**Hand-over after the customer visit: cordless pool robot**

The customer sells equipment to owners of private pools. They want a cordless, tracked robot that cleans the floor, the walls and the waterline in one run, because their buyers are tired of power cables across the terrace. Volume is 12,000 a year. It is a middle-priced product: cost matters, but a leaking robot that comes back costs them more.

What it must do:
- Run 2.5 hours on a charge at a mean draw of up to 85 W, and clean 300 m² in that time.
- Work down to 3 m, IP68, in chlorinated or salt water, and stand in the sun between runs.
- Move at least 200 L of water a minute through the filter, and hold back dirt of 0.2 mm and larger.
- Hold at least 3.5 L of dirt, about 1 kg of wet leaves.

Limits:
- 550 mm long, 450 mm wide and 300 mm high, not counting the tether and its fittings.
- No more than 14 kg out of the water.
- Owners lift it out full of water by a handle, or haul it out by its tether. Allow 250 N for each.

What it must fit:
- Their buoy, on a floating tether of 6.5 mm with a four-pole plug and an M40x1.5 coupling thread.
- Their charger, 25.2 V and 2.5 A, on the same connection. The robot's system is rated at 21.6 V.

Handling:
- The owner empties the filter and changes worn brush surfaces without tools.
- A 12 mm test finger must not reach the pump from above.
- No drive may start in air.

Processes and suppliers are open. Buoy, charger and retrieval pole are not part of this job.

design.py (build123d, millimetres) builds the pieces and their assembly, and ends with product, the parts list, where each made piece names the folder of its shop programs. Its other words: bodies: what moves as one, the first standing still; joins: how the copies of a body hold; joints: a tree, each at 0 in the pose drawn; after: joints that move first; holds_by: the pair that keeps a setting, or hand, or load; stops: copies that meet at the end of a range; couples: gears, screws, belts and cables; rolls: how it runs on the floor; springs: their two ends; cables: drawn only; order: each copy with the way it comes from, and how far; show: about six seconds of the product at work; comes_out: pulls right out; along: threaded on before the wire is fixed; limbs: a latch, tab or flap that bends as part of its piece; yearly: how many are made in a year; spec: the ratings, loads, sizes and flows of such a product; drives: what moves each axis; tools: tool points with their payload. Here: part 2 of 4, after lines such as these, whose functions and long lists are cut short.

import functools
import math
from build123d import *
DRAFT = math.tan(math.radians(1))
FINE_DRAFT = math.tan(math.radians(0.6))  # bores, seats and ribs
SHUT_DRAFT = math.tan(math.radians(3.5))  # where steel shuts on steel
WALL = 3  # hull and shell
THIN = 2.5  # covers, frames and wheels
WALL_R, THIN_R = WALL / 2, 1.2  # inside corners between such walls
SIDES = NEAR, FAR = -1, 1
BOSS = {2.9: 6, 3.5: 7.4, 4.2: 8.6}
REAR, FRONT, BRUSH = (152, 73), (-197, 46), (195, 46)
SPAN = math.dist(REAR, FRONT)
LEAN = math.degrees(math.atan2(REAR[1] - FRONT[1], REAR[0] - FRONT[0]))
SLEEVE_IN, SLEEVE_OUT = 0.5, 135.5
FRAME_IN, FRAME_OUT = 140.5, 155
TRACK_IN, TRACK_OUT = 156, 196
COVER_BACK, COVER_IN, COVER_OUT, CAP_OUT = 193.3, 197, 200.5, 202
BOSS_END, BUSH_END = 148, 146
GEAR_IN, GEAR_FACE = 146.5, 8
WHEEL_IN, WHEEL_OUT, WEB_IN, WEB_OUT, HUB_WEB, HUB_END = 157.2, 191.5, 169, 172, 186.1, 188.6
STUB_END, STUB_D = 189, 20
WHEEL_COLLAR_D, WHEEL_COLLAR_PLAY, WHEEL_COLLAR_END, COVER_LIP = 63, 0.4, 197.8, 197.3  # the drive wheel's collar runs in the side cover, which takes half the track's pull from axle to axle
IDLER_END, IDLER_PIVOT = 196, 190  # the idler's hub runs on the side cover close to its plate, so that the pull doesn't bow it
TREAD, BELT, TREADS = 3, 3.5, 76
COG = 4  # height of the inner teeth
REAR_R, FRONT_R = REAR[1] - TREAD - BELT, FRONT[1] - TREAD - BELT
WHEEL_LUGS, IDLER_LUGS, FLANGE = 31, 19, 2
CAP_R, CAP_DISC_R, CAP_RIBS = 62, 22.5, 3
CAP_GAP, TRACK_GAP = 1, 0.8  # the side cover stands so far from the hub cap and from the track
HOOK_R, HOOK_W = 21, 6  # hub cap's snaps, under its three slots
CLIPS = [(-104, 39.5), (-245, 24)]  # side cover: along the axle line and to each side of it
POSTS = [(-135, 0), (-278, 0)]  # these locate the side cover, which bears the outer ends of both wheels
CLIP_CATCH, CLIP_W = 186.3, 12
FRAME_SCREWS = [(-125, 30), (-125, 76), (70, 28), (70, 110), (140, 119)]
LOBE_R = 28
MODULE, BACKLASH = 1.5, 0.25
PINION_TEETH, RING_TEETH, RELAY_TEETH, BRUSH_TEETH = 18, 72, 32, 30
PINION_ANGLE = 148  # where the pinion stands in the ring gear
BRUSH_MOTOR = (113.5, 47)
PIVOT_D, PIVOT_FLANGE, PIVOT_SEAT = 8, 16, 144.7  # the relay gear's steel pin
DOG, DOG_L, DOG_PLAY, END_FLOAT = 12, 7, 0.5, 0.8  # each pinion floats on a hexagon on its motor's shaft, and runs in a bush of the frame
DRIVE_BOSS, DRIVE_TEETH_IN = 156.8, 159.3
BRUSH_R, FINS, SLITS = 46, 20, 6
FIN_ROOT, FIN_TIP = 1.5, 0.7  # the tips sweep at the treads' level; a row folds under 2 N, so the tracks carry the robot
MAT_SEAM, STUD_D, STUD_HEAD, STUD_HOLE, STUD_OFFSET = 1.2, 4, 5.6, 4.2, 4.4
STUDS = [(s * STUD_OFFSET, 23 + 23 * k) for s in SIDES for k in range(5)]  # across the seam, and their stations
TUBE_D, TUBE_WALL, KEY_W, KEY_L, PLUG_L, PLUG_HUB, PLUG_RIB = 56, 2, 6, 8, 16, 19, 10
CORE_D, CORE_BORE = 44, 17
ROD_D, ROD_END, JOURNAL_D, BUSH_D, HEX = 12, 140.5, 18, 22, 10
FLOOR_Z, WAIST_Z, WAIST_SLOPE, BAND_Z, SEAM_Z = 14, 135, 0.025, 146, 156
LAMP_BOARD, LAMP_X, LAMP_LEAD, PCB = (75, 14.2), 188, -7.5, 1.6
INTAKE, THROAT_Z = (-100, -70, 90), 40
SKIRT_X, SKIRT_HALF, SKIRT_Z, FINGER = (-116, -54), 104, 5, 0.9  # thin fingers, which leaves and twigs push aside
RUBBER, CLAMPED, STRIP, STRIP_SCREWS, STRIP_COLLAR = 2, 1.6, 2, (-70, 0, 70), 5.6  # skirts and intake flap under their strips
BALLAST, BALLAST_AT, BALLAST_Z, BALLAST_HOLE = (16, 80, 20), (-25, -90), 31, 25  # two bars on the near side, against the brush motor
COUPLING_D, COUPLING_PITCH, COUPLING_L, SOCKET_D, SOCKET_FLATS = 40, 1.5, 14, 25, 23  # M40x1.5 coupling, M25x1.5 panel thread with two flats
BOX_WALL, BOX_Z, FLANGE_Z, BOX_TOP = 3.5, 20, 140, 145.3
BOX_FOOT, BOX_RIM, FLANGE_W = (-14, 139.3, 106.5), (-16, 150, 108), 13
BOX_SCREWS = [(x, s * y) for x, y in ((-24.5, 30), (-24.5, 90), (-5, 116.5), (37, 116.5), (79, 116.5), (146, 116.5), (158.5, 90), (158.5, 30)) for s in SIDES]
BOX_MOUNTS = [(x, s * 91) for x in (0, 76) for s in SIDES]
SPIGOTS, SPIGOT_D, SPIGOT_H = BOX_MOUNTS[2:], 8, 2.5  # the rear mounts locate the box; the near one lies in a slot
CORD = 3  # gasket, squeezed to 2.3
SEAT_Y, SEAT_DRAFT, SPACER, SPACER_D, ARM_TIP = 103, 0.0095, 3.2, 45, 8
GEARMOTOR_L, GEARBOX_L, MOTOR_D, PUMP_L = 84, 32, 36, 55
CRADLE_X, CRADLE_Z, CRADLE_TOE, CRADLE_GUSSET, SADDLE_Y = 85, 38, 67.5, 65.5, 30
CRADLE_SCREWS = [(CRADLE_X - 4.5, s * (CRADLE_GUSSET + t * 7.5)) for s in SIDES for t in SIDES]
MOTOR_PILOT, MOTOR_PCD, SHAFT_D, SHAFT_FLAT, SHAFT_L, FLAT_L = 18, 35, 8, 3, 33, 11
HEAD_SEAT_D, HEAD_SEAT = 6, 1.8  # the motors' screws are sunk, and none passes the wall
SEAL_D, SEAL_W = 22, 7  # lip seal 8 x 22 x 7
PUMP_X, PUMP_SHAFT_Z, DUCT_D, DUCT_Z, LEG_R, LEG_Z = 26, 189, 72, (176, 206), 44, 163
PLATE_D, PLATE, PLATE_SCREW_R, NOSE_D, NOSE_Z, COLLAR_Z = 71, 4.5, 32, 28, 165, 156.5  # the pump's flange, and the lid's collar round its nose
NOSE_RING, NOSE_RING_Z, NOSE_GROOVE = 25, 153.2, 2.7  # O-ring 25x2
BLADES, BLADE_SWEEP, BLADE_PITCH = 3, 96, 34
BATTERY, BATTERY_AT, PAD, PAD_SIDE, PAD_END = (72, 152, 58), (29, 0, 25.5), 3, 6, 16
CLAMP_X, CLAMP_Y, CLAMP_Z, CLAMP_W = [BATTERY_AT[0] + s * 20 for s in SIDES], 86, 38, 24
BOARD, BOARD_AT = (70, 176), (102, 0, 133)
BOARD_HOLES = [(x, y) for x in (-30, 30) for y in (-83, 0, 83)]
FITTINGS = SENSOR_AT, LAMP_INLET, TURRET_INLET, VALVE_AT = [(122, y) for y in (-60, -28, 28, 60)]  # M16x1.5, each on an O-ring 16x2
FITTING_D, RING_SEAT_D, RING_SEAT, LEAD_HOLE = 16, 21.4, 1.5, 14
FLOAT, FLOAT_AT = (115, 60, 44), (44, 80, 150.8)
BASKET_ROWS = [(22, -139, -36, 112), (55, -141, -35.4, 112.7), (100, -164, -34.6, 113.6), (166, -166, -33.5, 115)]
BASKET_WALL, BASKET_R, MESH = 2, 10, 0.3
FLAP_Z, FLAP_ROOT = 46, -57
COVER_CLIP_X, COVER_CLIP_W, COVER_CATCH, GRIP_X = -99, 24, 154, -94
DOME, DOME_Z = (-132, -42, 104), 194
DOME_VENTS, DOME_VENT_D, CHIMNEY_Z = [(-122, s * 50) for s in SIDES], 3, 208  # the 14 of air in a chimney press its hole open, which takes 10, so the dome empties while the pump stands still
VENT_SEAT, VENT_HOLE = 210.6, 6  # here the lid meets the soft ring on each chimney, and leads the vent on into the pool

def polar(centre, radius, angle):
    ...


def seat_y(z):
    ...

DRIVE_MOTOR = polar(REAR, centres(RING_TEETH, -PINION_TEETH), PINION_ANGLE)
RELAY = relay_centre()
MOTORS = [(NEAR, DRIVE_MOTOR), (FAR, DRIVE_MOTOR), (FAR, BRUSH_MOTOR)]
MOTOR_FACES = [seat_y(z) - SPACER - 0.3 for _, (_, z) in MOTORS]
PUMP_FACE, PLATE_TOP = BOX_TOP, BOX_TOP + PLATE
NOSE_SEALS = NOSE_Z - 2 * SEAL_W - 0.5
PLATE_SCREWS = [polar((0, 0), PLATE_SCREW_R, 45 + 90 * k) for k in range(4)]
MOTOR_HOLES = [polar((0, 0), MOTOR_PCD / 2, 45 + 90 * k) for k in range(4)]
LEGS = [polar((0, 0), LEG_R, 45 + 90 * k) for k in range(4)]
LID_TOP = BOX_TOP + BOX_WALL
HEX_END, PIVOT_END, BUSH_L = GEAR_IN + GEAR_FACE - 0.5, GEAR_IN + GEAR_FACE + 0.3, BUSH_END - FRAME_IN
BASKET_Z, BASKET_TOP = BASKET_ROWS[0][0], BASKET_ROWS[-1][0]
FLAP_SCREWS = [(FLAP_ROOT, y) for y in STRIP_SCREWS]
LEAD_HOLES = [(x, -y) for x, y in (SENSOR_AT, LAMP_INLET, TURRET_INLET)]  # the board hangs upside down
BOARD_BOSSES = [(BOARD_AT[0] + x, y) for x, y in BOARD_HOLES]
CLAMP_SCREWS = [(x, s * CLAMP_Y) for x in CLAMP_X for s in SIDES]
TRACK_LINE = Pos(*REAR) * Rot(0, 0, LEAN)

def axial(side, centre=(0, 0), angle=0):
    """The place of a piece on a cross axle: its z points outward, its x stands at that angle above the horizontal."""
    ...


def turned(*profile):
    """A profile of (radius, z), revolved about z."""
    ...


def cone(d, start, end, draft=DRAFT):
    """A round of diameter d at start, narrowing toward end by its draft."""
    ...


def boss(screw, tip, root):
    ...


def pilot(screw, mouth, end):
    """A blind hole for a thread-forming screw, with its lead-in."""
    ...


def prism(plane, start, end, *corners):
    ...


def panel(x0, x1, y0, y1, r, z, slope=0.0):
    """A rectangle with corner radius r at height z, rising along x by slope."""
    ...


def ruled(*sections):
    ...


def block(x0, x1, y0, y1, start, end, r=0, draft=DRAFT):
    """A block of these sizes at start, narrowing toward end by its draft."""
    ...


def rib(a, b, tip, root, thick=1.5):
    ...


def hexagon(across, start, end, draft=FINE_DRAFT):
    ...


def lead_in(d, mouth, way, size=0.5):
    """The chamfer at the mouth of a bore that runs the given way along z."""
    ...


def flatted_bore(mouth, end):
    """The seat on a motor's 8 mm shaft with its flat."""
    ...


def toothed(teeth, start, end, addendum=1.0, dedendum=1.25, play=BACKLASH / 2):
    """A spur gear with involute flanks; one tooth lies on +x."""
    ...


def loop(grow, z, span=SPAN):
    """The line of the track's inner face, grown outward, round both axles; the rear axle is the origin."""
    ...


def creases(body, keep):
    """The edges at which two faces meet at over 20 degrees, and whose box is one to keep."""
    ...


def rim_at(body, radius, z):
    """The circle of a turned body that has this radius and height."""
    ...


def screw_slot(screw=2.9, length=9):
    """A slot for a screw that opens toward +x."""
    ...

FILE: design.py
def make_skirt():
    with BuildPart() as skirt:
        add(block(-5, 7, -SKIRT_HALF, SKIRT_HALF, 0, -RUBBER, draft=0))
        with GridLocations(1, SKIRT_HALF / 5, 1, 10):
            add(block(7 - FINGER, 7, -9.7, 9.7, -RUBBER, SKIRT_Z - FLOOR_Z))
        with Locations(*((0, y) for y in STRIP_SCREWS)):
            add(cone(STRIP_COLLAR + 0.2, 1, -4, 0), mode=Mode.SUBTRACT)
    return skirt.part


def make_ballast():
    with BuildPart() as bar:
        Box(*BALLAST, align=(Align.CENTER, Align.CENTER, Align.MIN))
        with Locations(*((0, s * BALLAST_HOLE, BALLAST[2]) for s in SIDES)):
            Hole(2.25)
    return bar.part


# ---------------------------------------------------------------- tracks, wheels and gears


def clip_places():
    return [Pos(x, s * v) * Rot(0, 0, 90 * s) for x, v in CLIPS for s in SIDES]


def clip_taper():
    """Clip and window widen from the barb toward the frame's back."""
    t = 5 * SHUT_DRAFT
    return block(-9, 1.3 - t, t - CLIP_W / 2, CLIP_W / 2 - t, CLIP_CATCH + 5, FRAME_IN - 1, draft=-SHUT_DRAFT)


def clip_window():
    """The room under a clip's barb, through which it is moulded."""
    return prism(Plane.XZ, -CLIP_W, CLIP_W, (-0.5, FRAME_IN - 1), (9, FRAME_IN - 1), (9, CLIP_CATCH), (0, CLIP_CATCH)) & clip_taper()


def bush_seat():
    """The seat of a bush whose flange lies on the frame's back, with the keyway for its lug."""
    bore = BUSH_D + 0.28
    return cone(bore, BUSH_END + 1, FRAME_IN - 1, 0) + lead_in(bore, FRAME_IN, 1, 0.4) + block(-1.6, 1.6, 0, BUSH_D / 2 + 1.3, FRAME_IN - 1, FRAME_IN + THIN, draft=0)


def frame_webs(side):
    """What stands on the floor of a side frame: ribs, sockets for the hull's bosses, bearing bosses, stub axle and posts."""
    floor = FRAME_IN + THIN
    with BuildPart() as webs:
        add([TRACK_LINE * rib((12 - SPAN, 0), (-60, 0), 152, floor), rib((-125, 8), (-125, 90), 148, floor), rib((-20, 8), (-20, 106), 152, floor), rib((70, 8), (70, 126.5), 148, floor)])
        add([TRACK_LINE * rib(*POSTS, COVER_IN - 12, floor), rib((-125, 36), (-125, 70), 165, floor)])  # brace the posts against the track's pull and a kerb
        with Locations(*FRAME_SCREWS):
            add(cone(13.6, BOSS_END + THIN, floor, -DRAFT))
        with Locations(*bush_places(side)):
            add(cone(BUSH_D + 5, BUSH_END, floor, -DRAFT))
        with Locations(DRIVE_MOTOR):
            add(cone(BUSH_D + 5.4, DRIVE_BOSS, floor, -DRAFT))
        if side == FAR:
            add(rib((RELAY[0], 8), (RELAY[0], REAR[1] - 9), PIVOT_SEAT - 0.3, floor, 2))
            with Locations(RELAY):
                add(cone(PIVOT_FLANGE + 1, PIVOT_SEAT, floor, -DRAFT))
        with Locations(REAR):  # the stub's ribs take the track's pull, and are shoulder and key for its bush
            add(cone(STUB_D, STUB_END, floor, -FINE_DRAFT))
            spokes = [(LEAN, REAR_R - 1.5), (35, REAR_R - 1.5), (65, REAR_R - 1.5), (90, 16), (PINION_ANGLE, 28), (180 + LEAN, -POSTS[0][0])]
            add([rib(polar((0, 0), 9, a), polar((0, 0), reach, a), FRAME_OUT + 1.8 * (a == 90), floor, 2) for a, reach in spokes])
        with Locations(TRACK_LINE), Locations(*POSTS):
            add(cone(12.4, COVER_IN, floor, -DRAFT))
    return webs.part


def bush_places(side):
    return [FRONT, BRUSH, *[BRUSH_MOTOR] * (side == FAR)]


def side_frame(side):
    """The tray between hull and track that carries axles, gears and clips; the far one also takes the brush drive."""
    floor, webs = FRAME_IN + THIN, frame_webs(side)
    with BuildPart() as room:
        add(TRACK_LINE * ruled(loop(-THIN, floor), loop(0.3 - THIN, FRAME_OUT + 1)))
        add(Pos(*BRUSH) * cone(2 * (LOBE_R - THIN), floor, FRAME_OUT + 1, -DRAFT))
        fillet(creases(room.part, lambda box: box.size.Z > 1), THIN)
        add(webs, mode=Mode.SUBTRACT)
        fillet(room.edges().filter_by(lambda edge: edge.bounding_box().max.Z < floor + 0.1), THIN_R)
    with BuildPart() as frame:
        add(TRACK_LINE * ruled(loop(0, FRAME_IN), loop(-0.3, FRAME_OUT)))
        add(Pos(*BRUSH) * cone(2 * LOBE_R, FRAME_IN, FRAME_OUT))
        add(room.part, mode=Mode.SUBTRACT)
        add(webs)
        # bores of the sockets, bosses, stub axle and posts
        with Locations(*FRAME_SCREWS):
            add(cone(BOSS[4.2] + 0.3, BOSS_END, FRAME_IN - 1, -DRAFT) + cone(4.6, FRAME_IN, FRAME_OUT, 0) + lead_in(9.2, FRAME_IN, 1), mode=Mode.SUBTRACT)
        with Locations(*bush_places(side)):
            add(bush_seat(), mode=Mode.SUBTRACT)
        with Locations(DRIVE_MOTOR):
            add(cone(BUSH_D + 0.6, DRIVE_BOSS - BUSH_L, FRAME_IN - 1, -DRAFT) + Pos(0, 0, DRIVE_BOSS + FRAME_IN) * Rot(0, 180, 0) * bush_seat(), mode=Mode.SUBTRACT)
        if side == FAR:
            with Locations(RELAY):
                add(cone(PIVOT_D + 0.1, FRAME_IN - 1, PIVOT_SEAT + 1, 0) + lead_in(PIVOT_D + 0.1, PIVOT_SEAT, -1), mode=Mode.SUBTRACT)
        with Locations(REAR):
            add(cone(STUB_D - 5, STUB_END - THIN, FRAME_IN - 1, -FINE_DRAFT) - boss(4.2, STUB_END - 13.5, STUB_END), mode=Mode.SUBTRACT)
            add(pilot(4.2, STUB_END, STUB_END - 11.3), mode=Mode.SUBTRACT)
        with Locations(TRACK_LINE):
            with Locations(*POSTS):
                add(cone(8, COVER_IN - THIN, FRAME_IN - 1, -DRAFT), mode=Mode.SUBTRACT)
            with Locations(*clip_places()):  # clips for the side cover
                add(prism(Plane.XZ, -CLIP_W, CLIP_W, (-3.6, floor - 1), (0.8, floor - 1), (0.8, CLIP_CATCH + 0.8), (-0.6, CLIP_CATCH + 4.2), (-2, CLIP_CATCH + 4.2)) & clip_taper())
                add(clip_window(), mode=Mode.SUBTRACT)
    return frame.part


def make_near_frame():
    return side_frame(NEAR)


def make_far_frame():
    with BuildPart() as frame:
        add(mirror(side_frame(FAR), Plane.XZ, mode=Mode.PRIVATE))
    return frame.part


def clip_eyes(side, reach):
    return [Pos(x, side * v) * Rot(0, 0, 90 * side) * block(-0.5, reach, -CLIP_W / 2 - 0.4, CLIP_W / 2 + 0.4, CLIP_CATCH - 0.1, CLIP_CATCH + 5, draft=0) for x, v in CLIPS]


def make_side_cover():
    """The strut between both axles. With the track off, it comes off when a pick presses the four clips out of their eyes."""
    window, bore = 2 * (CAP_R + CAP_GAP), WHEEL_COLLAR_D + WHEEL_COLLAR_PLAY
    with BuildPart() as cover:
        add(ruled(loop(-TRACK_GAP, COVER_BACK), loop(-TRACK_GAP - 0.3, COVER_OUT + 1)))
        add(prism(Plane.YZ, -400, 80, (-70, COVER_OUT - 1.3), (0, COVER_OUT), (70, COVER_OUT - 1.3), (70, 205), (-70, 205)), mode=Mode.SUBTRACT)  # crease along the axle line
        fillet([e for e in cover.edges() if e.bounding_box().min.Z > COVER_IN and e.bounding_box().size.Y > 1], 1.6)
        add(ruled(loop(-TRACK_GAP - THIN, COVER_BACK - 1), loop(-TRACK_GAP - 0.3 - THIN, COVER_IN)) - cone(window + 2 * THIN, COVER_BACK - 2, COVER_OUT, -DRAFT), mode=Mode.SUBTRACT)
        add(cone(window, COVER_BACK + THIN, COVER_OUT + 1, -2 * DRAFT), mode=Mode.SUBTRACT)  # bed of the hub cap
        add(cone(bore + 4, COVER_BACK + 1, COVER_LIP))  # outer bearing of the drive wheel
        add(cone(bore, COVER_BACK, COVER_OUT, FINE_DRAFT) + lead_in(bore, COVER_BACK, 1), mode=Mode.SUBTRACT)
        with Locations(*POSTS):
            add(turned((6.45, COVER_IN + 1), (6.6, COVER_IN - 6), (7.1, COVER_IN - 7), (8.2, COVER_IN - 7), (8.4, COVER_IN + 1)))
        with Locations((-SPAN, 0)):  # outer journal of the idler
            add(turned((5.2, COVER_IN + 1), (5.3, IDLER_PIVOT), (6.8, IDLER_PIVOT), (7.3, IDLER_PIVOT + 0.7), (7.4, COVER_IN + 1)))
        with Locations(*clip_places()):
            add(block(0.1, 2.1, -CLIP_W / 2 - 3, CLIP_W / 2 + 3, COVER_IN + 1, CLIP_CATCH - 3.5, draft=FINE_DRAFT))
        add(clip_eyes(NEAR, 3) + clip_eyes(FAR, 3), mode=Mode.SUBTRACT)
    return cover.part


def hook_taper():
    """Hook and slot narrow from the cap's face toward the barb."""
    return block(0, CAP_DISC_R + 0.2, -HOOK_W / 2 - 0.2, HOOK_W / 2 + 0.2, CAP_OUT, HUB_WEB - 4, draft=SHUT_DRAFT)


def hook_windows():
    window = block(HOOK_R, 30, -HOOK_W, HOOK_W, HUB_WEB - 0.1, CAP_OUT + 1, draft=-FINE_DRAFT) & hook_taper()
    return [Rot(0, 0, 360 * k / CAP_RIBS) * window for k in range(CAP_RIBS)]


def make_hub_cap():
    r, z, disc = CAP_R, CAP_OUT, CAP_DISC_R
    with BuildPart() as cap:
        with BuildSketch(Plane.XZ):
            with BuildLine():
                Polyline((0, z), (disc - 0.4, z - 0.4), (disc, z - 0.9), (disc + 0.4, z - 0.45))
                ThreePointArc((disc + 0.4, z - 0.45), (39, z - 1.2), (r - 7, z - 2.4))
                Polyline((r - 7, z - 2.4), (r - 4, z), (r - 2.6, z), (r - 0.1, z - 2.6), (r, z - 5.5), (r - 2, z - 5.5), (r - 2.8, z - 3.2), (r - 4, z - 3.2), (r - 6, z - 4.6),
                         (26.8, z - 2.9), (26.5, HUB_END), (25.2, HUB_END), (24.9, z - 2.8), (0, z - 2.3), (0, z))
            make_face()
        revolve(axis=Axis.Z)
        with PolarLocations(0, CAP_RIBS):
            add(ruled(panel(26, r - 4.2, -4, 4, 2, z - 2.8), panel(28, r - 4.4, -1.8, 1.8, 1, z - 0.05)))
            add(prism(Plane.XZ, -HOOK_W, HOOK_W, (HOOK_R - 2, z - 2), (CAP_DISC_R + 0.5, z - 2), (HOOK_R + 0.9, HUB_WEB - 0.4), (HOOK_R - 0.4, HUB_WEB - 3.2), (HOOK_R - 1.5, HUB_WEB - 3.2))
                & hook_taper())
        add(hook_windows(), mode=Mode.SUBTRACT)
    return cap.part


def track_spots(offset, span):
    """Evenly spaced places along the belt's middle, from its rear tip: each a point on the inner face with its outward direction."""
    a = 90 + math.degrees(math.asin((REAR_R - FRONT_R) / span))
    big, small = REAR_R + BELT / 2, FRONT_R + BELT / 2
    rear, run, front = big * math.radians(a), span * math.sin(math.radians(a)), small * math.radians(180 - a)
    half = rear + run + front
    for k in range(TREADS):
        s = (k + offset) * 2 * half / TREADS
        way, s = (1, s) if s <= half else (-1, 2 * half - s)
        if s < rear:
            angle = math.degrees(s / big)
            x, y = polar((0, 0), REAR_R, angle)
        elif s < rear + run:
            angle = a
            x, y = polar(polar((0, 0), REAR_R, a), s - rear, a + 90)
        else:
            angle = a + math.degrees((s - rear - run) / small)
            x, y = polar((-span, 0), FRONT_R, angle)
        yield Pos(x, way * y) * Rot(0, 0, way * angle)


def make_track(span=SPAN):
    """As it lies stretched on its wheels; with a shorter span, as it is moulded."""
    with BuildPart() as track:
        with BuildSketch(Plane.XY.offset(TRACK_IN)):
            add(Face(loop(BELT, 0, span), [loop(0, 0, span)]))
            with Locations(*track_spots(0.5, span)):
                Polygon((2, -3.6), (BELT + TREAD, -2), (BELT + TREAD, 2), (2, 3.6), align=None)
        extrude(amount=TRACK_OUT - TRACK_IN, dir=(0, 0, 1))
        with BuildSketch(Plane.XY.offset(WHEEL_IN + FLANGE + 0.4)):  # inner teeth, between the flanges of the two wheels
            with Locations(*track_spots(0, span)):
                Polygon((-COG, -2.6), (1, -3.3), (1, 3.3), (-COG, 2.6), align=None)
        extrude(amount=WHEEL_OUT - WHEEL_IN - 2 * (FLANGE + 0.4), dir=(0, 0, 1))
    return track.part


def sprocket(radius, lugs, web_r, way, root=WALL_R):
    """A rim with lugs for the track's teeth, on a web; it runs that way from its one flange."""
    r, lip = radius - COG - 0.2, radius + 0.2
    (start, end), (near, far) = (WHEEL_IN, WHEEL_OUT)[::way], (WEB_IN, WEB_OUT)[::way]
    with BuildPart() as rim:
        add(turned((web_r, near), (r - 2.5, near), (r - 2.25, start), (lip, start), (lip, start + way * FLANGE), (r, start + way * FLANGE),
                   (r - 0.35, end), (r - 2.25, end), (r - 2.5, far), (web_r, far)))
        fillet(rim_at(rim, r - 2.5, far), WALL_R)
        fillet(rim_at(rim, r - 2.5, near), root)
        with PolarLocations(0, lugs, 180 / lugs):
            add(ruled(*(Wire.make_polygon([(r - 1, t - 2.1, z), (lip - 0.05 - t, t - 1.6, z), (lip - 0.05 - t, 1.6 - t, z), (r - 1, 2.1 - t, z)]) for z, t in ((start + way, 0), (end, 0.37)))))
    return rim.part


HUB_BORE = STUB_D + 5.3


def make_drive_wheel():
    bore, collar, ring_d, ring_in = HUB_BORE / 2, WHEEL_COLLAR_D / 2, MODULE * RING_TEETH + 8.4, WEB_IN - GEAR_FACE
    with BuildPart() as wheel:
        add(sprocket(REAR_R, WHEEL_LUGS, 34, 1, 0.7))
        add(turned((34, WEB_IN), (34, WEB_OUT), (collar, HUB_END), (collar - 0.1, WHEEL_COLLAR_END - 0.6), (collar - 0.7, WHEEL_COLLAR_END), (collar - 1.9, WHEEL_COLLAR_END), (collar - 2, HUB_END),
                   (bore + 0.3, HUB_END), (bore, HUB_END - 0.5), (bore + 0.33, WHEEL_IN + 0.6), (bore + 0.9, WHEEL_IN),
                   (bore + 2.5, WHEEL_IN), (bore + 2.85, HUB_WEB), (29.3, HUB_WEB), (31.7, WEB_IN)))
        add(cone(ring_d, WEB_IN, ring_in) - toothed(RING_TEETH, ring_in - 1, WEB_IN + 1, 1.25, 0.85, -BACKLASH / 2))
        fillet(rim_at(wheel, ring_d / 2, WEB_IN), 0.7)
        fillet([rim_at(wheel, 34, WEB_OUT), rim_at(wheel, 29.3, HUB_WEB), rim_at(wheel, bore + 2.85, HUB_WEB), rim_at(wheel, collar - 2, HUB_END)], THIN_R)
        with PolarLocations(0, 6, 30):
            add([rib((33, 0), (REAR_R - COG - 1.5, 0), WEB_OUT + 9, WEB_OUT - 1), rib((bore + 2, 0), (31, 0), WEB_IN + 3, HUB_WEB + 1)])
        with PolarLocations(0, CAP_RIBS):
            add(block(HOOK_R - 2.6, HOOK_R + 0.1, 0.4 - HOOK_W / 2, HOOK_W / 2 - 0.4, HUB_WEB - 1, HUB_END + 1, draft=0), mode=Mode.SUBTRACT)
    return wheel.part


def make_wheel_bush():
    inner, outer, end = STUB_D / 2 + 0.14, HUB_BORE / 2 - 0.13, STUB_END - 0.2
    with BuildPart() as bush:
        add(turned((inner + 0.9, FRAME_OUT), (16.5, FRAME_OUT), (16.5, FRAME_OUT + 2), (outer + 0.33, FRAME_OUT + 2), (outer, end - 0.6), (outer - 0.5, end), (inner, end), (inner + 0.36, FRAME_OUT + 0.6)))
        add(block(9, 18, -1.2, 1.2, FRAME_OUT - 1, FRAME_OUT + 2, draft=0), mode=Mode.SUBTRACT)  # keyway
    return bush.part


def make_wheel_disc():
    with BuildPart() as disc:
        with BuildSketch(Plane.XY.offset(STUB_END)):
            Circle(16)
            Circle(2.3, mode=Mode.SUBTRACT)
        extrude(amount=THIN)
        chamfer(disc.edges().group_by(Axis.Z)[-1].sort_by(SortBy.RADIUS)[-1], 0.8)
    return disc.part


def make_idler():
    """The hexagon carries the torque; the screw only keeps it on, and is locked by the thread that it forms."""
    seat = HEX_END + 3
    with BuildPart() as idler:
        add(sprocket(FRONT_R, IDLER_LUGS, 9, -1))
        add(turned((0, GEAR_IN), (8.2, GEAR_IN), (9.8, WEB_IN), (10, WEB_OUT), (9.7, IDLER_END), (8.1, IDLER_END), (7.55, IDLER_END - 0.6), (7.35, 180), (6, seat), (0, seat)))
        fillet([rim_at(idler, 9.8, WEB_IN), rim_at(idler, 10, WEB_OUT)], WALL_R)
        with PolarLocations(0, 5):
            add(rib((9, 0), (FRONT_R - COG - 1.5, 0), WEB_OUT + 9, WEB_OUT - 1))
        add(hexagon(HEX + 0.3, GEAR_IN - 1, HEX_END) + cone(4, HEX_END - 1, seat + 1, 0) + lead_in(HEX + 0.6, GEAR_IN, 1, 0.8), mode=Mode.SUBTRACT)
    return idler.part


def make_drive_dog():
    with BuildPart() as dog:
        add(hexagon(DOG, 0, DOG_L, 0))
        add(dog_bore(-1, DOG_L + 1), mode=Mode.SUBTRACT)
    return dog.part


def dog_bore(start, end):
    """Slides on a motor's 8 mm shaft with its flat."""
    return cone(SHAFT_D + 0.06, start, end, 0) - block(SHAFT_FLAT + 0.03, 9, -9, 9, start, end, draft=0)


def pinion(teeth_in, shaft_end):
    """A pinion whose hollow shank runs in a bush and reaches through the hull to the drive dog; its floor lies loose between dog and washer."""
    dog_in, end, r = shaft_end - FLAT_L, teeth_in + GEAR_FACE, JOURNAL_D / 2
    mouth, floor = dog_in + END_FLOAT, shaft_end - END_FLOAT
    foot = r - (teeth_in - mouth) * FINE_DRAFT
    with BuildPart() as gear:
        add(toothed(PINION_TEETH, teeth_in, end))
        add(turned((0, mouth), (foot - 0.5, mouth), (foot, mouth + 0.5), (r, teeth_in), (0, teeth_in)))
        add(hexagon(DOG + DOG_PLAY, dog_in + DOG_L + END_FLOAT, mouth - 1, -FINE_DRAFT) + lead_in(DOG + 1, mouth, 1, 0.8), mode=Mode.SUBTRACT)
        add(turned((0, mouth), (4.6, mouth), (4.6, floor), (6.6, floor), (7, teeth_in + THIN), (8.9, teeth_in + THIN), (9.1, end + 1), (0, end + 1)), mode=Mode.SUBTRACT)
    return gear.part


def make_drive_pinion():
    return pinion(DRIVE_TEETH_IN, MOTOR_FACES[0] + SHAFT_L)


def make_brush_pinion():
    return pinion(GEAR_IN, MOTOR_FACES[2] + SHAFT_L)


def spur_wheel(teeth, hub_r):
    """A gear with its web in the middle."""
    rim, end = MODULE * (teeth / 2 - 1.25) - 2.3, GEAR_IN + GEAR_FACE
    with BuildPart() as gear:
        add(toothed(teeth, GEAR_IN, end))
        for face, floor in ((GEAR_IN, GEAR_IN + 2.7), (end, end - 2.7)):
            add(turned((hub_r, face), (rim, face), (rim - 0.2, floor), (hub_r + 0.2, floor)), mode=Mode.SUBTRACT)
    return gear.part


def make_relay_gear():
    with BuildPart() as gear:
        add(spur_wheel(RELAY_TEETH, 6.3))
        add(cone(PIVOT_D + 0.45, GEAR_IN - 1, GEAR_IN + GEAR_FACE + 1, FINE_DRAFT) + lead_in(PIVOT_D + 0.4, GEAR_IN, 1, 0.3), mode=Mode.SUBTRACT)
    return gear.part


def make_pivot_pin():
    """Tapped M4 from end to end. Its spigot is a little shorter than the frame is thick, so the inner screw draws the flange down."""
    r, big, start, shoulder = PIVOT_D / 2, PIVOT_FLANGE / 2, FRAME_IN + 0.1, GEAR_IN - 0.3
    with BuildPart() as pin:
        add(turned((0, start), (r - 0.4, start), (r, start + 0.4), (r, PIVOT_SEAT), (big, PIVOT_SEAT), (big, shoulder), (r, shoulder), (r, PIVOT_END - 0.4), (r - 0.4, PIVOT_END), (0, PIVOT_END)))
        add(cone(4, start - 1, PIVOT_END + 1, 0), mode=Mode.SUBTRACT)
    return pin.part


def make_brush_gear():
    with BuildPart() as gear:
        add(spur_wheel(BRUSH_TEETH, 8.3))
        add(cone(16, HEX_END, HEX_END + 3))
        add(hexagon(HEX + 0.3, GEAR_IN - 1, HEX_END) + cone(4, HEX_END - 1, HEX_END + 4, 0) + lead_in(HEX + 0.6, GEAR_IN, 1, 0.8), mode=Mode.SUBTRACT)
    return gear.part


# ---------------------------------------------------------------- brushes


def slit_stations():
    return [SLEEVE_IN + (SLEEVE_OUT - SLEEVE_IN) * k / (SLITS + 1) for k in range(1, SLITS + 1)]


def stud_places():
    """On the inside of the mat, beside its seam; z points out of the roller."""
    return [Pos(math.sqrt((TUBE_D / 2) ** 2 - y * y), y, z) * Rot(0, 90, 0) for y, z in STUDS]


def make_brush_sleeve():
    """A mat that is wrapped round its tube and buttoned into it along both edges, so it is changed where the roller lies."""
    base, neck, head, under = TUBE_D / 2 + THIN, STUD_D / 2, STUD_HEAD / 2, -TUBE_WALL - 0.6
    with BuildPart() as sleeve:
        with BuildSketch(Plane.XY.offset(SLEEVE_IN)):
            Circle(base)
            with PolarLocations(0, FINS, 180 / FINS):
                Polygon((base - 1, -FIN_ROOT / 2), (BRUSH_R, -FIN_TIP / 2), (BRUSH_R, FIN_TIP / 2), (base - 1, FIN_ROOT / 2), align=None)
            Circle(TUBE_D / 2, mode=Mode.SUBTRACT)
            with Locations((base, 0)):
                Rectangle(4 * THIN, MAT_SEAM, mode=Mode.SUBTRACT)
        extrude(amount=SLEEVE_OUT - SLEEVE_IN, dir=(0, 0, 1))
        add([turned((base + 5, z - 0.5), (BRUSH_R + 1, z - 0.75), (BRUSH_R + 1, z + 0.75), (base + 5, z + 0.5)) for z in slit_stations()], mode=Mode.SUBTRACT)
        with Locations(*stud_places()):
            add(turned((0, 1), (neck, 1), (neck, under), (head, under), (head, under - 0.6), (1.2, under - 1.9), (0, under - 1.9)))
        add(block(20, base + 1, -KEY_W / 2, KEY_W / 2, SLEEVE_OUT - KEY_L, SLEEVE_OUT + 1, draft=0), mode=Mode.SUBTRACT)  # notch for the plug's key
    return sleeve.part


def brush_tube(start, notched):
    with BuildPart() as tube:
        with BuildSketch(Plane.XY.offset(start)):
            Circle(TUBE_D / 2)
            Circle(TUBE_D / 2 - TUBE_WALL, mode=Mode.SUBTRACT)
        extrude(amount=SLEEVE_OUT - start)
        with BuildSketch(Plane.YZ):
            with Locations(*((0, z) for z in notched)):
                SlotCenterToCenter(2 * KEY_L - KEY_W, KEY_W, rotation=90)
            with Locations(*((y, math.copysign(z, end)) for end in notched for y, z in STUDS)):
                Circle(STUD_HOLE / 2)
        extrude(amount=TUBE_D, mode=Mode.SUBTRACT)
    return tube.part


def make_front_tube():
    return brush_tube(SLEEVE_IN + THIN, [SLEEVE_OUT])


def make_rear_tube():
    return brush_tube(-SLEEVE_OUT, [SLEEVE_OUT, -SLEEVE_OUT])


CORE_Z = (SLEEVE_IN + THIN + PLUG_RIB + 0.5, SLEEVE_OUT - PLUG_RIB - 0.5)


def make_brush_core():  # a float, pushed over the hubs of each front tube's plugs, which trims the nose
    with BuildPart() as core:
        with BuildSketch(Plane.XY.offset(CORE_Z[0])):
            Circle(CORE_D / 2)
            Circle(CORE_BORE / 2, mode=Mode.SUBTRACT)
        extrude(amount=CORE_Z[1] - CORE_Z[0])
    return core.part


def make_end_plug():
    r, z, bore, journal = TUBE_D / 2 - TUBE_WALL, SLEEVE_OUT, ROD_D / 2 + 0.12, JOURNAL_D / 2
    with BuildPart() as plug:
        add(turned((0, GEAR_IN), (journal - 0.6, GEAR_IN), (journal - 0.1, GEAR_IN - 0.6), (journal, z + THIN), (32, z + THIN), (32, z), (r + 0.04, z), (r + 0.04, z - 6), (r - 0.1, z - PLUG_L + 1), (r - 0.8, z - PLUG_L),
                   (r - 2.2, z - PLUG_L), (r - 2.4, z), (bore + 2.8, z), (bore + 2.55, z - PLUG_HUB), (bore + 0.8, z - PLUG_HUB), (bore + 0.35, z - PLUG_HUB + 0.7), (bore, GEAR_IN - THIN), (3.7, GEAR_IN - THIN), (3.6, ROD_END + 0.3), (0, ROD_END + 0.3)))
        fillet([rim_at(plug, r - 2.4, z), rim_at(plug, bore + 2.8, z)], THIN_R)
        fillet(rim_at(plug, journal, z + THIN), 0.6)
        add(hexagon(HEX + 0.1, GEAR_IN, HEX_END))
        add(pilot(3.5, HEX_END, GEAR_IN - 3.3), mode=Mode.SUBTRACT)
        add(block(r - 1, TUBE_D / 2 + THIN, 0.1 - KEY_W / 2, KEY_W / 2 - 0.1, z + 1, z - KEY_L + KEY_W / 2, draft=FINE_DRAFT))  # key for tube and sleeve
        add(block(r - 0.3, TUBE_D / 2 + 0.6, -1.1, 1.1, z + THIN + 1, z - 3), mode=Mode.SUBTRACT)  # cores the key out
        with PolarLocations(0, 6, 30):
            add(rib((bore + 1.5, 0), (r - 1.5, 0), z - PLUG_RIB, z + 1, 1.3))
        with PolarLocations(18, 6):  # flood the tube, so that the robot's trim is always the same
            add(cone(8, z + THIN + 1, z - 1), mode=Mode.SUBTRACT)
    return plug.part


def make_centre_plug():
    r, z, bore = TUBE_D / 2 - TUBE_WALL, SLEEVE_IN + THIN, ROD_D / 2 + 0.12
    with BuildPart() as plug:
        add(turned((bore + 0.5, 0.2), (TUBE_D / 2 - 0.1, 0.2), (TUBE_D / 2 - 0.1, z), (r + 0.04, z), (r + 0.04, z + 6), (r - 0.1, z + PLUG_L - 1), (r - 0.8, z + PLUG_L), (r - 2.2, z + PLUG_L), (r - 2.4, z),
                   (bore + 2.8, z), (bore + 2.55, z + PLUG_HUB), (bore, z + PLUG_HUB), (bore + 0.22, 0.7)))
        fillet([rim_at(plug, r - 2.4, z), rim_at(plug, bore + 2.8, z)], THIN_R)
        with PolarLocations(0, 6):
            add(rib((bore + 1.5, 0), (r - 1.5, 0), z + PLUG_RIB, z - 1, 1.3))
    return plug.part


def make_brush_bush():
    bore, r, z = JOURNAL_D / 2 + 0.12, BUSH_D / 2, FRAME_IN
    with BuildPart() as bush:
        add(turned((bore + 0.5, z - 2.1), (r + 3, z - 2.1), (r + 3, z), (r + 0.03, z), (r - 0.04, BUSH_END - 0.5), (r - 0.5, BUSH_END), (bore, BUSH_END), (bore + 0.1, z - 1.6)))
        add(block(r - 1, r + 1.1, -1.5, 1.5, z - 1, z + THIN - 0.2))  # lug against turning
    return bush.part


def make_brush_rod():  # keeps the two halves of the front brush in line
    with BuildPart() as rod:
        Cylinder(ROD_D / 2, 2 * ROD_END)
        chamfer(rod.edges().filter_by(GeomType.CIRCLE), 1)
    return rod.part


# ---------------------------------------------------------------- sealed box and pump


def around(sizes, grow, z, r):
    x0, x1, half = sizes
    return panel(x0 - grow, x1 + grow, -half - grow, half + grow, r + grow, z)


def seal_boss(wall):
    """Stands outside a wall at z = wall and takes two lip seals."""
    return cone(SEAL_D + 5.8, wall + 2 * SEAL_W + 0.5, wall - 1, -FINE_DRAFT)


def motor_bore(wall):
    """Seal seat and pilot of one gearmotor."""
    mouth = wall + 2 * SEAL_W + 0.5
    return cone(SEAL_D, wall, mouth + 1, 0) + lead_in(SEAL_D, mouth, -1) + cone(MOTOR_PILOT + 0.15, wall + 1, wall - BOX_WALL - 1.5, 0)


def saddle(side, centre):
    """A rib under the lowest motor of a side, which runs on behind the track motor."""
    y, r = side * SADDLE_Y, MOTOR_D / 2 + 0.15
    ribs = rib((centre[0] - 13, y), (155, y), centre[1] - 3, BOX_Z) + rib((DRIVE_MOTOR[0] + r + 0.1, y), (155, y), DRIVE_MOTOR[1] + 5, BOX_Z)
    return ribs - axial(side, centre) * cone(2 * r, 0, 60, 0)

def make_motor_box():
    floor, seat = BOX_Z + BOX_WALL, SEAT_Y + BOX_WALL
    with BuildPart() as room:
        add(ruled(around(BOX_FOOT, -BOX_WALL, floor, 6), around(BOX_RIM, -BOX_WALL, FLANGE_Z, 6), around(BOX_RIM, 0.2 - BOX_WALL, BOX_TOP + 1, 6)))
        fillet(room.edges().group_by(Axis.Z)[0], WALL_R)
        with BuildPart(mode=Mode.SUBTRACT):
            add([prism(Plane.YZ, 89, 160, (s * seat_y(BOX_Z), BOX_Z), (s * 120, BOX_Z), (s * 120, 119), (s * seat_y(119), 119)) for s in SIDES])  # seats of the motors
            with Locations(*BOX_MOUNTS):
                add(boss(4.2, BOX_Z + 17, BOX_Z))
            with Locations(*SPIGOTS):
                add(cone(SPIGOT_D + 5.5, floor + SPIGOT_H - 0.5, BOX_Z, -DRAFT))
            with Locations(*CLAMP_SCREWS):
                add(boss(3.5, CLAMP_Z, BOX_Z))
            with Locations(*CRADLE_SCREWS):
                add(boss(3.5, CRADLE_Z, BOX_Z))
            add([rib((CRADLE_TOE - 1, s * CRADLE_GUSSET), (CRADLE_X + WALL, s * CRADLE_GUSSET), CRADLE_Z, BOX_Z, 1.8) for s in SIDES])
            add([saddle(NEAR, DRIVE_MOTOR), saddle(FAR, BRUSH_MOTOR)])
            x, y = BATTERY_AT[0] + BATTERY[0] / 2 + 1.3, BATTERY[1] / 2 + 1.3  # the battery's cradle
            add([rib((x, -110), (x, 110), floor + 10, BOX_Z, 1.8), *(rib((-20, s * y), (x, s * y), floor + 10, BOX_Z, 1.8) for s in SIDES)])
            add([rib((-20, y), (BATTERY_AT[0] - BATTERY[0] / 2 - 0.3, y), floor + 10, BOX_Z, 1.8) for y in (-50, 0, 50)])
    with BuildPart() as box:
        add(ruled(around(BOX_FOOT, 0, BOX_Z, 6), around(BOX_RIM, 0, FLANGE_Z, 6)))
        add(ruled(around(BOX_RIM, FLANGE_W, FLANGE_Z, 6), around(BOX_RIM, FLANGE_W, BOX_TOP - 2.3, 6)))
        fillet(box.faces().filter_by_position(Axis.Z, FLANGE_Z - 0.1, FLANGE_Z + 0.1)[0].inner_wires()[0].edges(), WALL_R)
        add([block(90, 139, *sorted((s * seat, s * 120)), BOX_Z - 1, 118, draft=0) for s in SIDES], mode=Mode.SUBTRACT)
        add(ruled(around(BOX_RIM, 4.4, FLANGE_Z + 1, 6), around(BOX_RIM, 4.2, BOX_TOP, 6)))
        add(ruled(around(BOX_RIM, 2.5, BOX_TOP - 2.3, 6), around(BOX_RIM, 2.6, BOX_TOP + 1, 6)) - ruled(around(BOX_RIM, -1.5, BOX_TOP - 3, 6), around(BOX_RIM, -1.6, BOX_TOP + 2, 6)), mode=Mode.SUBTRACT)  # gasket groove
        with Locations(*BOX_SCREWS):
            add(cone(BOSS[3.5], FLANGE_Z, BOX_TOP) + cone(BOSS[3.5], FLANGE_Z, BOX_TOP - 15.5))
            add(pilot(3.5, BOX_TOP, BOX_TOP - 13.5), mode=Mode.SUBTRACT)
        add([axial(side, centre) * seal_boss(seat) for side, centre in MOTORS])
        add(room.part, mode=Mode.SUBTRACT)
        add([axial(side, centre) * motor_bore(seat) for side, centre in MOTORS], mode=Mode.SUBTRACT)
        with Locations(*BOX_MOUNTS):
            add(pilot(4.2, BOX_Z, BOX_Z + 14.5), mode=Mode.SUBTRACT)
        for (x, y), slide in zip(SPIGOTS, (0.6, 0)):
            r = SPIGOT_D / 2 + 0.1
            add(block(x - r, x + r, y - r - slide, y + r + slide, BOX_Z - 1, BOX_Z + SPIGOT_H + 0.2, r - 0.1), mode=Mode.SUBTRACT)
        with Locations(*CLAMP_SCREWS):
            add(pilot(3.5, CLAMP_Z, floor), mode=Mode.SUBTRACT)
        with Locations(*CRADLE_SCREWS):
            add(pilot(3.5, CRADLE_Z, floor), mode=Mode.SUBTRACT)
    return box.part


def make_box_gasket():
    with BuildPart() as gasket:
        path = around(BOX_RIM, 0.5, BOX_TOP - 1.15, 6)
        with BuildSketch(Plane((BOX_RIM[0] - 0.5, 0, BOX_TOP - 1.15), z_dir=(0, 1, 0))):
            Circle(CORD / 2)
        sweep(path=path)
    return gasket.part


def make_box_lid():
    (x, y, z), (long, wide, _) = FLOAT_AT, FLOAT
    with BuildPart() as lid:
        add(ruled(around(BOX_RIM, FLANGE_W, BOX_TOP, 6), around(BOX_RIM, FLANGE_W - 0.1, LID_TOP, 6)))
        add(ruled(around(BOX_RIM, -3.7, BOX_TOP, 6), around(BOX_RIM, -4.1, BOX_TOP - 3, 6)) - ruled(around(BOX_RIM, -5.8, BOX_TOP + 1, 6), around(BOX_RIM, -5.5, BOX_TOP - 4, 6)))  # spigot
        for s in SIDES:  # pockets for the floats, which also stiffen the lid
            a, b = long / 2 + 0.3, wide / 2 + 0.3
            with Locations((x, s * y)):
                add(block(-a - 2, a + 2, -b - 2, b + 2, LID_TOP, z + 12, draft=FINE_DRAFT) - block(-a, a, -b, b, LID_TOP - 1, z + 13, draft=-FINE_DRAFT))
                add(rib((-a - 1, 0), (a + 1, 0), z, LID_TOP - 1, 2))
        add([rib((u, wide / 2 + 1.3 - y), (u, y - wide / 2 - 1.3), z + 8, LID_TOP - 1, 2) for u in (-11.5, 72, 90)])
        with Locations((PUMP_X, 0)):  # raised over the pump's flange, with a collar for its nose
            add(cone(PLATE_D + 6.6, LID_TOP - 1, PLATE_TOP + BOX_WALL) + cone(NOSE_D + 6, COLLAR_Z, PLATE_TOP, -DRAFT))
            add(cone(PLATE_D + 0.6, BOX_TOP - 1, PLATE_TOP) + cone(NOSE_D + 0.15, BOX_TOP, COLLAR_Z + 1, 0) + lead_in(NOSE_D + 0.15, PLATE_TOP, 1, 0.8), mode=Mode.SUBTRACT)
            with Locations(*PLATE_SCREWS):
                add(boss(2.9, PLATE_TOP + 11.5, PLATE_TOP + 1))
                add(pilot(2.9, PLATE_TOP, PLATE_TOP + 9.3), mode=Mode.SUBTRACT)
            with Locations(*LEGS):
                add(boss(3.5, LEG_Z, LID_TOP - 1))
                add(pilot(3.5, LEG_Z, LID_TOP), mode=Mode.SUBTRACT)
        with Locations(*BOARD_BOSSES):
            add(boss(2.9, BOARD_AT[2], BOX_TOP + 1))
            add(pilot(2.9, BOARD_AT[2], BOX_TOP - 1), mode=Mode.SUBTRACT)
        with Locations(*BOX_SCREWS):
            add(cone(4, LID_TOP + 1, BOX_TOP - 1), mode=Mode.SUBTRACT)
        with Locations(*FITTINGS):
            add(cone(FITTING_D + 0.4, LID_TOP + 1, BOX_TOP - 1) + cone(RING_SEAT_D, LID_TOP - RING_SEAT, LID_TOP + 1, -DRAFT), mode=Mode.SUBTRACT)
    return lid.part


def sunk_screw_holes(top):
    """For the four M3 of a motor's face, with their heads under a face at this height."""
    return [Pos(*p) * (cone(HEAD_SEAT_D, top - HEAD_SEAT, top + 1, 0) + cone(3.4, top - 6, top, 0)) for p in MOTOR_HOLES]


def make_pump_flange():
    """Carries the pump motor and both its lip seals. Its nose stands in the pump's inflow and takes the motor's 16 W into the water, at 0.7 K/W."""
    nose, root, bore, pilot_r = NOSE_D / 2, NOSE_RING / 2, SEAL_D / 2, MOTOR_PILOT / 2 + 0.05
    low, high = (NOSE_RING_Z + s * NOSE_GROOVE / 2 for s in SIDES)
    with BuildPart() as flange:
        add(turned((pilot_r, PUMP_FACE), (PLATE_D / 2, PUMP_FACE), (PLATE_D / 2, PLATE_TOP), (nose, PLATE_TOP), (nose, low), (root, low), (root, high), (nose, high), (nose, NOSE_Z - 1.5),
                   (nose - 0.6, NOSE_Z), (bore + 0.5, NOSE_Z), (bore, NOSE_Z - 0.5), (bore, NOSE_SEALS), (pilot_r, NOSE_SEALS)))
        add(sunk_screw_holes(PLATE_TOP), mode=Mode.SUBTRACT)
        with Locations(*PLATE_SCREWS):
            add(cone(3.4, PUMP_FACE - 1, PLATE_TOP + 1, 0), mode=Mode.SUBTRACT)
    return flange.part


def make_motor_spacer():
    """Screwed to a gearmotor's face; its arm lies in a notch of the cradle and takes the motor's torque."""
    reach = DRIVE_MOTOR[0] - CRADLE_X + 0.5
    with BuildPart() as spacer:
        with BuildSketch():
            Circle(SPACER_D / 2)
            Polygon((0, -16), (reach - 8, -ARM_TIP / 2), (reach - 1, -ARM_TIP / 2), (reach, 1 - ARM_TIP / 2), (reach, ARM_TIP / 2 - 1), (reach - 1, ARM_TIP / 2), (reach - 8, ARM_TIP / 2), (0, 16), align=None)
        extrude(amount=SPACER, taper=0.6)
        add([cone(MOTOR_PILOT + 0.3, -1, SPACER + 1, 0), *sunk_screw_holes(SPACER)], mode=Mode.SUBTRACT)
    return spacer.part


def cradle_jaw(side, centre, face):
    """A fork round one motor, behind the shoulder of its gearbox."""
    (x, z), r, shoulder = centre, MOTOR_D / 2 + 0.2, face - GEARBOX_L
    fork = Plane.YZ * block(*sorted((side * (shoulder - 0.05), side * (shoulder - 3.4))), max(z - r - 7, CRADLE_Z), z + r + 6.5, CRADLE_X + 1, x + 4, draft=FINE_DRAFT)
    return fork - axial(side, centre) * cone(2 * r, 0, 100, 0) - Plane.YZ * block(-100, 100, z - r, z + r, x, x + 5, draft=-3 * DRAFT)


def make_motor_cradle():
    """Slides onto the three gearmotors from the front. It holds each against its saddle, and in its pilot in the wall."""
    half, gap, top, foot = SEAT_Y - 0.4, 52, DRIVE_MOTOR[1] + MOTOR_D / 2 + 7, CRADLE_GUSSET + 14
    web = [(gap, CRADLE_Z + 5), (gap, top), (CRADLE_GUSSET + 5, top), (half, DRIVE_MOTOR[1] + 11), (half, CRADLE_Z)]
    with BuildPart() as cradle:
        add(prism(Plane.YZ, CRADLE_X, CRADLE_X + WALL, *web, *((-y, z) for y, z in web[::-1])))
        add(Plane.YZ * block(-foot, foot, CRADLE_Z, CRADLE_Z + WALL + 0.05, CRADLE_X, CRADLE_TOE, draft=FINE_DRAFT))
        fillet(cradle.edges().filter_by(Axis.Y).sort_by_distance((CRADLE_X, 0, CRADLE_Z + WALL))[0], 1)  # clears the screw heads
        for y in (s * CRADLE_GUSSET for s in SIDES):
            add(prism(Plane.XZ, -y - 2, 2 - y, (CRADLE_TOE, CRADLE_Z + 1), (CRADLE_X, CRADLE_Z + 1), (CRADLE_X, top - 5), (CRADLE_TOE, CRADLE_Z + 6))
                & Plane.YZ * block(y - 1.3, y + 1.3, 0, top, CRADLE_X, CRADLE_TOE, draft=FINE_DRAFT))
        fillet(creases(cradle.part, lambda box: box.max.X < CRADLE_X + 0.1 and box.size.X < 0.1 and box.size.Z > 20 and gap + 1 < abs(box.center().Y) < foot), 1)  # roots of the gussets
        for (side, centre), face in zip(MOTORS, MOTOR_FACES):
            add(cradle_jaw(side, centre, face))
            add(Plane.YZ * block(*sorted((side * (face - 1), side * 110)), centre[1] - ARM_TIP / 2 - 0.2, centre[1] + ARM_TIP / 2 + 0.2, CRADLE_X - 0.1, CRADLE_X + 4, draft=-DRAFT), mode=Mode.SUBTRACT)
        add([Pos(x, y, CRADLE_Z) * Rot(0, 0, 180) * screw_slot(3.5, x - CRADLE_TOE + 1) for x, y in CRADLE_SCREWS], mode=Mode.SUBTRACT)
    return cradle.part


def make_battery_pad():  # a frame of soft foam under the pack's rim, clear of where the floor bows; squeezed by a third
    with BuildPart() as pad:
        with BuildSketch():
            RectangleRounded(*BATTERY[:2], 4)
            RectangleRounded(BATTERY[0] - 2 * PAD_SIDE, BATTERY[1] - 2 * PAD_END, 4, mode=Mode.SUBTRACT)
        extrude(amount=PAD)
    return pad.part


def make_battery_clamp():
    """A bridge over the pack, screwed down at both feet."""
    top, edge, toe, half = BATTERY_AT[2] + BATTERY[2], BATTERY[1] / 2 + 0.4, CLAMP_Y + 7, CLAMP_W / 2
    heel_y = edge + (top - CLAMP_Z) * SHUT_DRAFT
    both = lambda *corners: [*corners, *((-y, z) for y, z in corners[::-1])]
    with BuildPart() as clamp:
        add(prism(Plane.YZ, -half, half, *both((toe, CLAMP_Z), (toe, CLAMP_Z + THIN), (heel_y + THIN, CLAMP_Z + THIN), (edge + THIN, top + THIN))))
        gussets = prism(Plane.YZ, -half, half, *both((toe, CLAMP_Z), (toe, CLAMP_Z + THIN), (edge + 2, top - 1)))
        add(gussets - block(2.4 - half, half - 2.4, -110, 110, CLAMP_Z - 1, top + 5, draft=-FINE_DRAFT))
        add(prism(Plane.YZ, -half, half, *both((heel_y, CLAMP_Z), (edge, top))), mode=Mode.SUBTRACT)
        add(block(-half, half, -110, 110, CLAMP_Z, top + 5, draft=FINE_DRAFT), mode=Mode.INTERSECT)
        with Locations(*((0, s * CLAMP_Y) for s in SIDES)):
            add(cone(4, CLAMP_Z - 1, CLAMP_Z + 4, 0), mode=Mode.SUBTRACT)
    return clamp.part


def make_main_board():
    with BuildPart() as board:
        with BuildSketch():
            RectangleRounded(*BOARD, 3)
            with Locations(*BOARD_HOLES):
                Circle(1.6, mode=Mode.SUBTRACT)
            with Locations(*((x - BOARD_AT[0], y) for x, y in LEAD_HOLES)):
                Circle(LEAD_HOLE / 2, mode=Mode.SUBTRACT)
        extrude(amount=PCB)
    return board.part


HUB_Z, BLADE_R = PUMP_SHAFT_Z - FLAT_L + 0.3, DUCT_D / 2 - 1


def screwed(outline):
    """Lofts an outline of (radius, z) over one blade's sweep; it is given the height that the blade has there. Both ends lean."""
    rings = []
    for k in range(9):
        angle, lean = BLADE_SWEEP * k / 8, SHUT_DRAFT * (k / 4 - 1)
        height = HUB_Z + 2 + BLADE_PITCH * angle / 360
        rings.append(Rot(0, 0, -angle) * Wire.make_polygon([(r, (z - height) * lean, z) for r, z in outline(height)]))
    return Solid.make_loft(rings)


def make_impeller():
    mouth = HUB_Z
    with BuildPart() as impeller:
        add(turned((0, mouth), (7, mouth), (6.75, mouth + 16.5), (5.9, mouth + 18), (3.6, mouth + 18), (3.4, PUMP_SHAFT_Z + THIN), (0, PUMP_SHAFT_Z + THIN)))
        with PolarLocations(0, BLADES):
            add(screwed(lambda z: ((5.5, mouth), (7.2, mouth), (7.6, z - 1.5), (BLADE_R, z - 0.9), (BLADE_R, z + 0.9), (5.5, z + 1.5))))
        add(flatted_bore(mouth, PUMP_SHAFT_Z) + cone(3.4, PUMP_SHAFT_Z - 1, PUMP_SHAFT_Z + 4, 0), mode=Mode.SUBTRACT)
    return impeller.part


LEG_TOP = 196


def make_shroud():
    r, (z0, z1) = DUCT_D / 2, DUCT_Z
    with BuildPart() as shroud:
        add(turned((r + 1.2, z0), (r + 2.7, z0), (r + 3, LEG_TOP), (r + 2.8, z1 - 1), (r + 2.2, z1), (r + 0.4, z1), (r, z0 + 10), (r + 0.15, z0 + 2)))
        add([rib(polar((0, 0), r + 1.4, a), polar((0, 0), r + 5.5, a), LEG_Z - 3, LEG_TOP, 1.4) for a in range(0, 360, 15) if a % 90 != 45])  # finger guard
        with Locations(*LEGS):
            add(cone(13, LEG_TOP, LEG_Z - 2))
            add(cone(8.4, LEG_TOP + 1, LEG_Z + THIN) + cone(4, LEG_Z - 1, LEG_Z + 4, 0) + cone(BOSS[3.5] + 0.3, LEG_Z, LEG_Z - 3, -5 * DRAFT), mode=Mode.SUBTRACT)
    return shroud.part


def make_float():  # rigid closed-cell foam that keeps its size at 3 m
    with BuildPart() as foam:
        Box(*FLOAT, align=(Align.CENTER, Align.CENTER, Align.MIN))
    return foam.part


# ---------------------------------------------------------------- filter basket


def basket_body(inset, floor=0.0, over=0.0):
    rows = [(z + floor * (k == 0) + over * (k == 3), x0, x1, half) for k, (z, x0, x1, half) in enumerate(BASKET_ROWS)]
    return ruled(*(around((x0, x1, half), -inset, z, BASKET_R) for z, x0, x1, half in rows))


def basket_windows(way):
    """The openings that the mesh covers, in the wall that faces this way."""
    x, y = way
    if y:
        panes = [(-128, -89, 32, 90), (-84, -46, 32, 90), (-152, -102, 96, 150), (-97, -46, 96, 150)]
        return [axial(y) * block(a, b, *sorted((-y * c, -y * d)), 105, 200, 3, -FINE_DRAFT) for a, b, c, d in panes]
    rows, start = ([(32, 90), (96, 156)], -45) if x > 0 else ([(40, 103), (109, 156)], -130)
    return [Plane.YZ * Pos(k * 51 - 76.5, 0) * block(-23, 23, c, d, start, start + x * 110, 3, -FINE_DRAFT) for k in range(4) for c, d in rows]


WAYS = [(1, 0), (-1, 0), (0, 1), (0, -1)]


def cover_clip_place(side):
    return Pos(COVER_CLIP_X, side * (BASKET_ROWS[-1][3] + 2)) * Rot(0, 0, 90 * side)


def make_basket():
    (x0, x1, half), floor = INTAKE, BASKET_Z + BASKET_WALL
    mouth = lambda grow, start, end: block(x0 - grow, x1 + grow, -half - grow, half + grow, start, end, 4 + grow, -DRAFT)
    with BuildPart() as basket:
        add(basket_body(0))
        add(ruled(*(around(BASKET_ROWS[-1][1:], 2, z, BASKET_R) for z in (BASKET_TOP - 2, BASKET_TOP))))
        with Locations(*(cover_clip_place(side) for side in SIDES)):  # the cover's hooks catch under these ribs
            add([rib((-3, y), (-0.15, y), COVER_CATCH, BASKET_TOP - 1) for y in (-9, 0, 9)])
        add(basket_body(BASKET_WALL, BASKET_WALL, 1), mode=Mode.SUBTRACT)
        add([window for way in WAYS for window in basket_windows(way)], mode=Mode.SUBTRACT)
        add(mouth(THIN + 0.5 + BASKET_WALL, FLAP_Z, floor - 1))
        add(mouth(THIN + 0.5, FLAP_Z + 1, BASKET_Z - 1), mode=Mode.SUBTRACT)
        with Locations(*FLAP_SCREWS):
            add(boss(2.9, FLAP_Z, floor - 1))
            add(rib((-9, 0), (-2, 0), FLAP_Z, floor - 1, 1.2))
            add([pilot(2.9, FLAP_Z, FLAP_Z - 10.5), cone(3.4, BASKET_Z - 1, FLAP_Z - 13)], mode=Mode.SUBTRACT)
    return basket.part


def make_mesh():
    with BuildPart() as mesh:
        add(basket_body(BASKET_WALL, BASKET_WALL, 1) - basket_body(BASKET_WALL + MESH, BASKET_WALL, 1))
        split(bisect_by=Plane.XY.offset(BASKET_TOP - 7), keep=Keep.BOTTOM)
    return mesh.part


def cover_clip_window():
    """The room over a clip's barb, through which it is moulded; it widens upward."""
    heights = COVER_CATCH - 0.2, BASKET_TOP + 5
    return block(-1.4, 9, -COVER_CLIP_W / 2, COVER_CLIP_W / 2, *heights, draft=-SHUT_DRAFT) & block(-9, 0.4, -COVER_CLIP_W, COVER_CLIP_W, *heights, draft=-FINE_DRAFT)


def finger_room(end):
    """The opening under the handle; it widens toward +x, as the roof falls."""
    ring = lambda x, t: Wire.make_polygon([(x, s * (y + t), z) for s, y, z in ((-1, 45, DOME_Z - 3 - t), (-1, 41.5, DOME_Z + 16 + t), (1, 41.5, DOME_Z + 16 + t), (1, 45, DOME_Z - 3 - t))])
    return ruled(ring(GRIP_X, 0), ring(end, (end - GRIP_X) * DRAFT))


def make_basket_cover():
    rim, z, w, (x0, x1, half) = BASKET_ROWS[-1][1:], BASKET_TOP, BASKET_WALL, DOME
    roof = lambda inset, drop: panel(x0 + inset, x1 - inset, inset - half, half - inset, 12 - inset, DOME_Z + x0 * DRAFT - drop, -DRAFT)
    tab, hook = COVER_CLIP_W / 2 + 5, COVER_CATCH - 0.2
    with BuildPart() as cover:
        add(ruled(*(around(rim, 2, z + t, BASKET_R) for t in (0, w))))
        add(ruled(around(rim, -w - 0.2, z + 1, BASKET_R), around(rim, -w - 0.7, z - 6, BASKET_R)) - ruled(around(rim, -2 * w - 0.3, z + 2, BASKET_R), around(rim, -2 * w, z - 7, BASKET_R)))  # lip
        add(ruled(around(DOME, 0, z + 1, 12), roof(2, 0)))
        add(prism(Plane.YZ, GRIP_X, GRIP_X + 14, (-48, DOME_Z - 2), (-44, DOME_Z + 19), (44, DOME_Z + 19), (48, DOME_Z - 2)) - finger_room(GRIP_X + 15))  # handle
        with Locations(*DOME_VENTS):
            add(cone(13, DOME_Z - 1, CHIMNEY_Z))
        add(ruled(around(DOME, -w, z - 1, 12), roof(2 + w, w)), mode=Mode.SUBTRACT)
        with Locations(*(cover_clip_place(side) for side in SIDES)):
            add(block(-2, 1.8, -tab, tab, z, z + w, draft=0))
            add(block(0.15, 1.8, -tab, tab, z, hook - 7, draft=FINE_DRAFT))
            add(prism(Plane.XZ, 0.2 - COVER_CLIP_W / 2, COVER_CLIP_W / 2 - 0.2, (0.8, hook), (-1.25, hook), (-1.25, hook - 0.8), (0.8, hook - 5.5)))
            add(cover_clip_window(), mode=Mode.SUBTRACT)
        with Locations(*DOME_VENTS):
            add(cone(13 - 2 * w, DOME_Z - 4, CHIMNEY_Z - w) + cone(DOME_VENT_D, DOME_Z, CHIMNEY_Z + 1, 0), mode=Mode.SUBTRACT)
    return cover.part


def make_vent_ring():
    """Grips a chimney by its stretch. Its lip is drawn as the lid presses it, and is moulded 1 higher; it leans inward, so that the pool's pressure shuts it."""
    z, end = CHIMNEY_Z, VENT_SEAT
    return turned((6.1, z - 5), (7.4, z - 5), (7.4, z + 0.8), (4.8, end), (4.1, end), (5.4, z + 0.8), (5.4, z), (6.1, z))


def make_intake_lip():
    """Grips the hull's throat and shuts the gap under the basket. It is drawn as the basket presses it, and is moulded 1 higher, as the basket can float up by 0.3."""
    floor, top = FLOOR_Z + WALL, BASKET_Z
    ring = lambda *rows: ruled(*(around(INTAKE, grow, z, 4) for grow, z in rows))
    with BuildPart() as lip:
        add(ring((6.5, floor), (6.5, floor + 3), (4.7, top)))
        add([ring((4.7, floor - 0.1), (2.75, floor + 1.8), (2.73, floor + 3.1)), ring((5.2, floor + 3), (4, top + 0.1))], mode=Mode.SUBTRACT)
    return lip.part


FLAP_X = (INTAKE[0] - 7, FLAP_ROOT + 6)


def make_intake_flap():
    with BuildPart() as flap:
        with BuildSketch():
            with Locations((sum(FLAP_X) / 2, 0)):
                RectangleRounded(FLAP_X[1] - FLAP_X[0], 2 * INTAKE[2] + 14, 4)
            with Locations(*FLAP_SCREWS):
                Circle(STRIP_COLLAR / 2 + 0.1, mode=Mode.SUBTRACT)
        extrude(amount=RUBBER)
    return flap.part


def make_clamp_strip():
    """Holds a skirt or the intake flap; its collars take the screws' force and leave the rubber squeezed by a fifth."""
    with BuildPart() as strip:
        add(block(-4.5, 4.5, -INTAKE[2], INTAKE[2], 0, STRIP, 3))
        with Locations(*((0, y) for y in STRIP_SCREWS)):
            add(cone(STRIP_COLLAR, 0, -CLAMPED))
            add(cone(3.2, STRIP + 1, -CLAMPED - 1, 0), mode=Mode.SUBTRACT)
    return strip.part


# ---------------------------------------------------------------- turret


CUP_DRAFT, MINOR_D, THREAD_END, BORED_END = 0.8 * DRAFT, 38.4, COUPLING_L + 3, COUPLING_L + 7
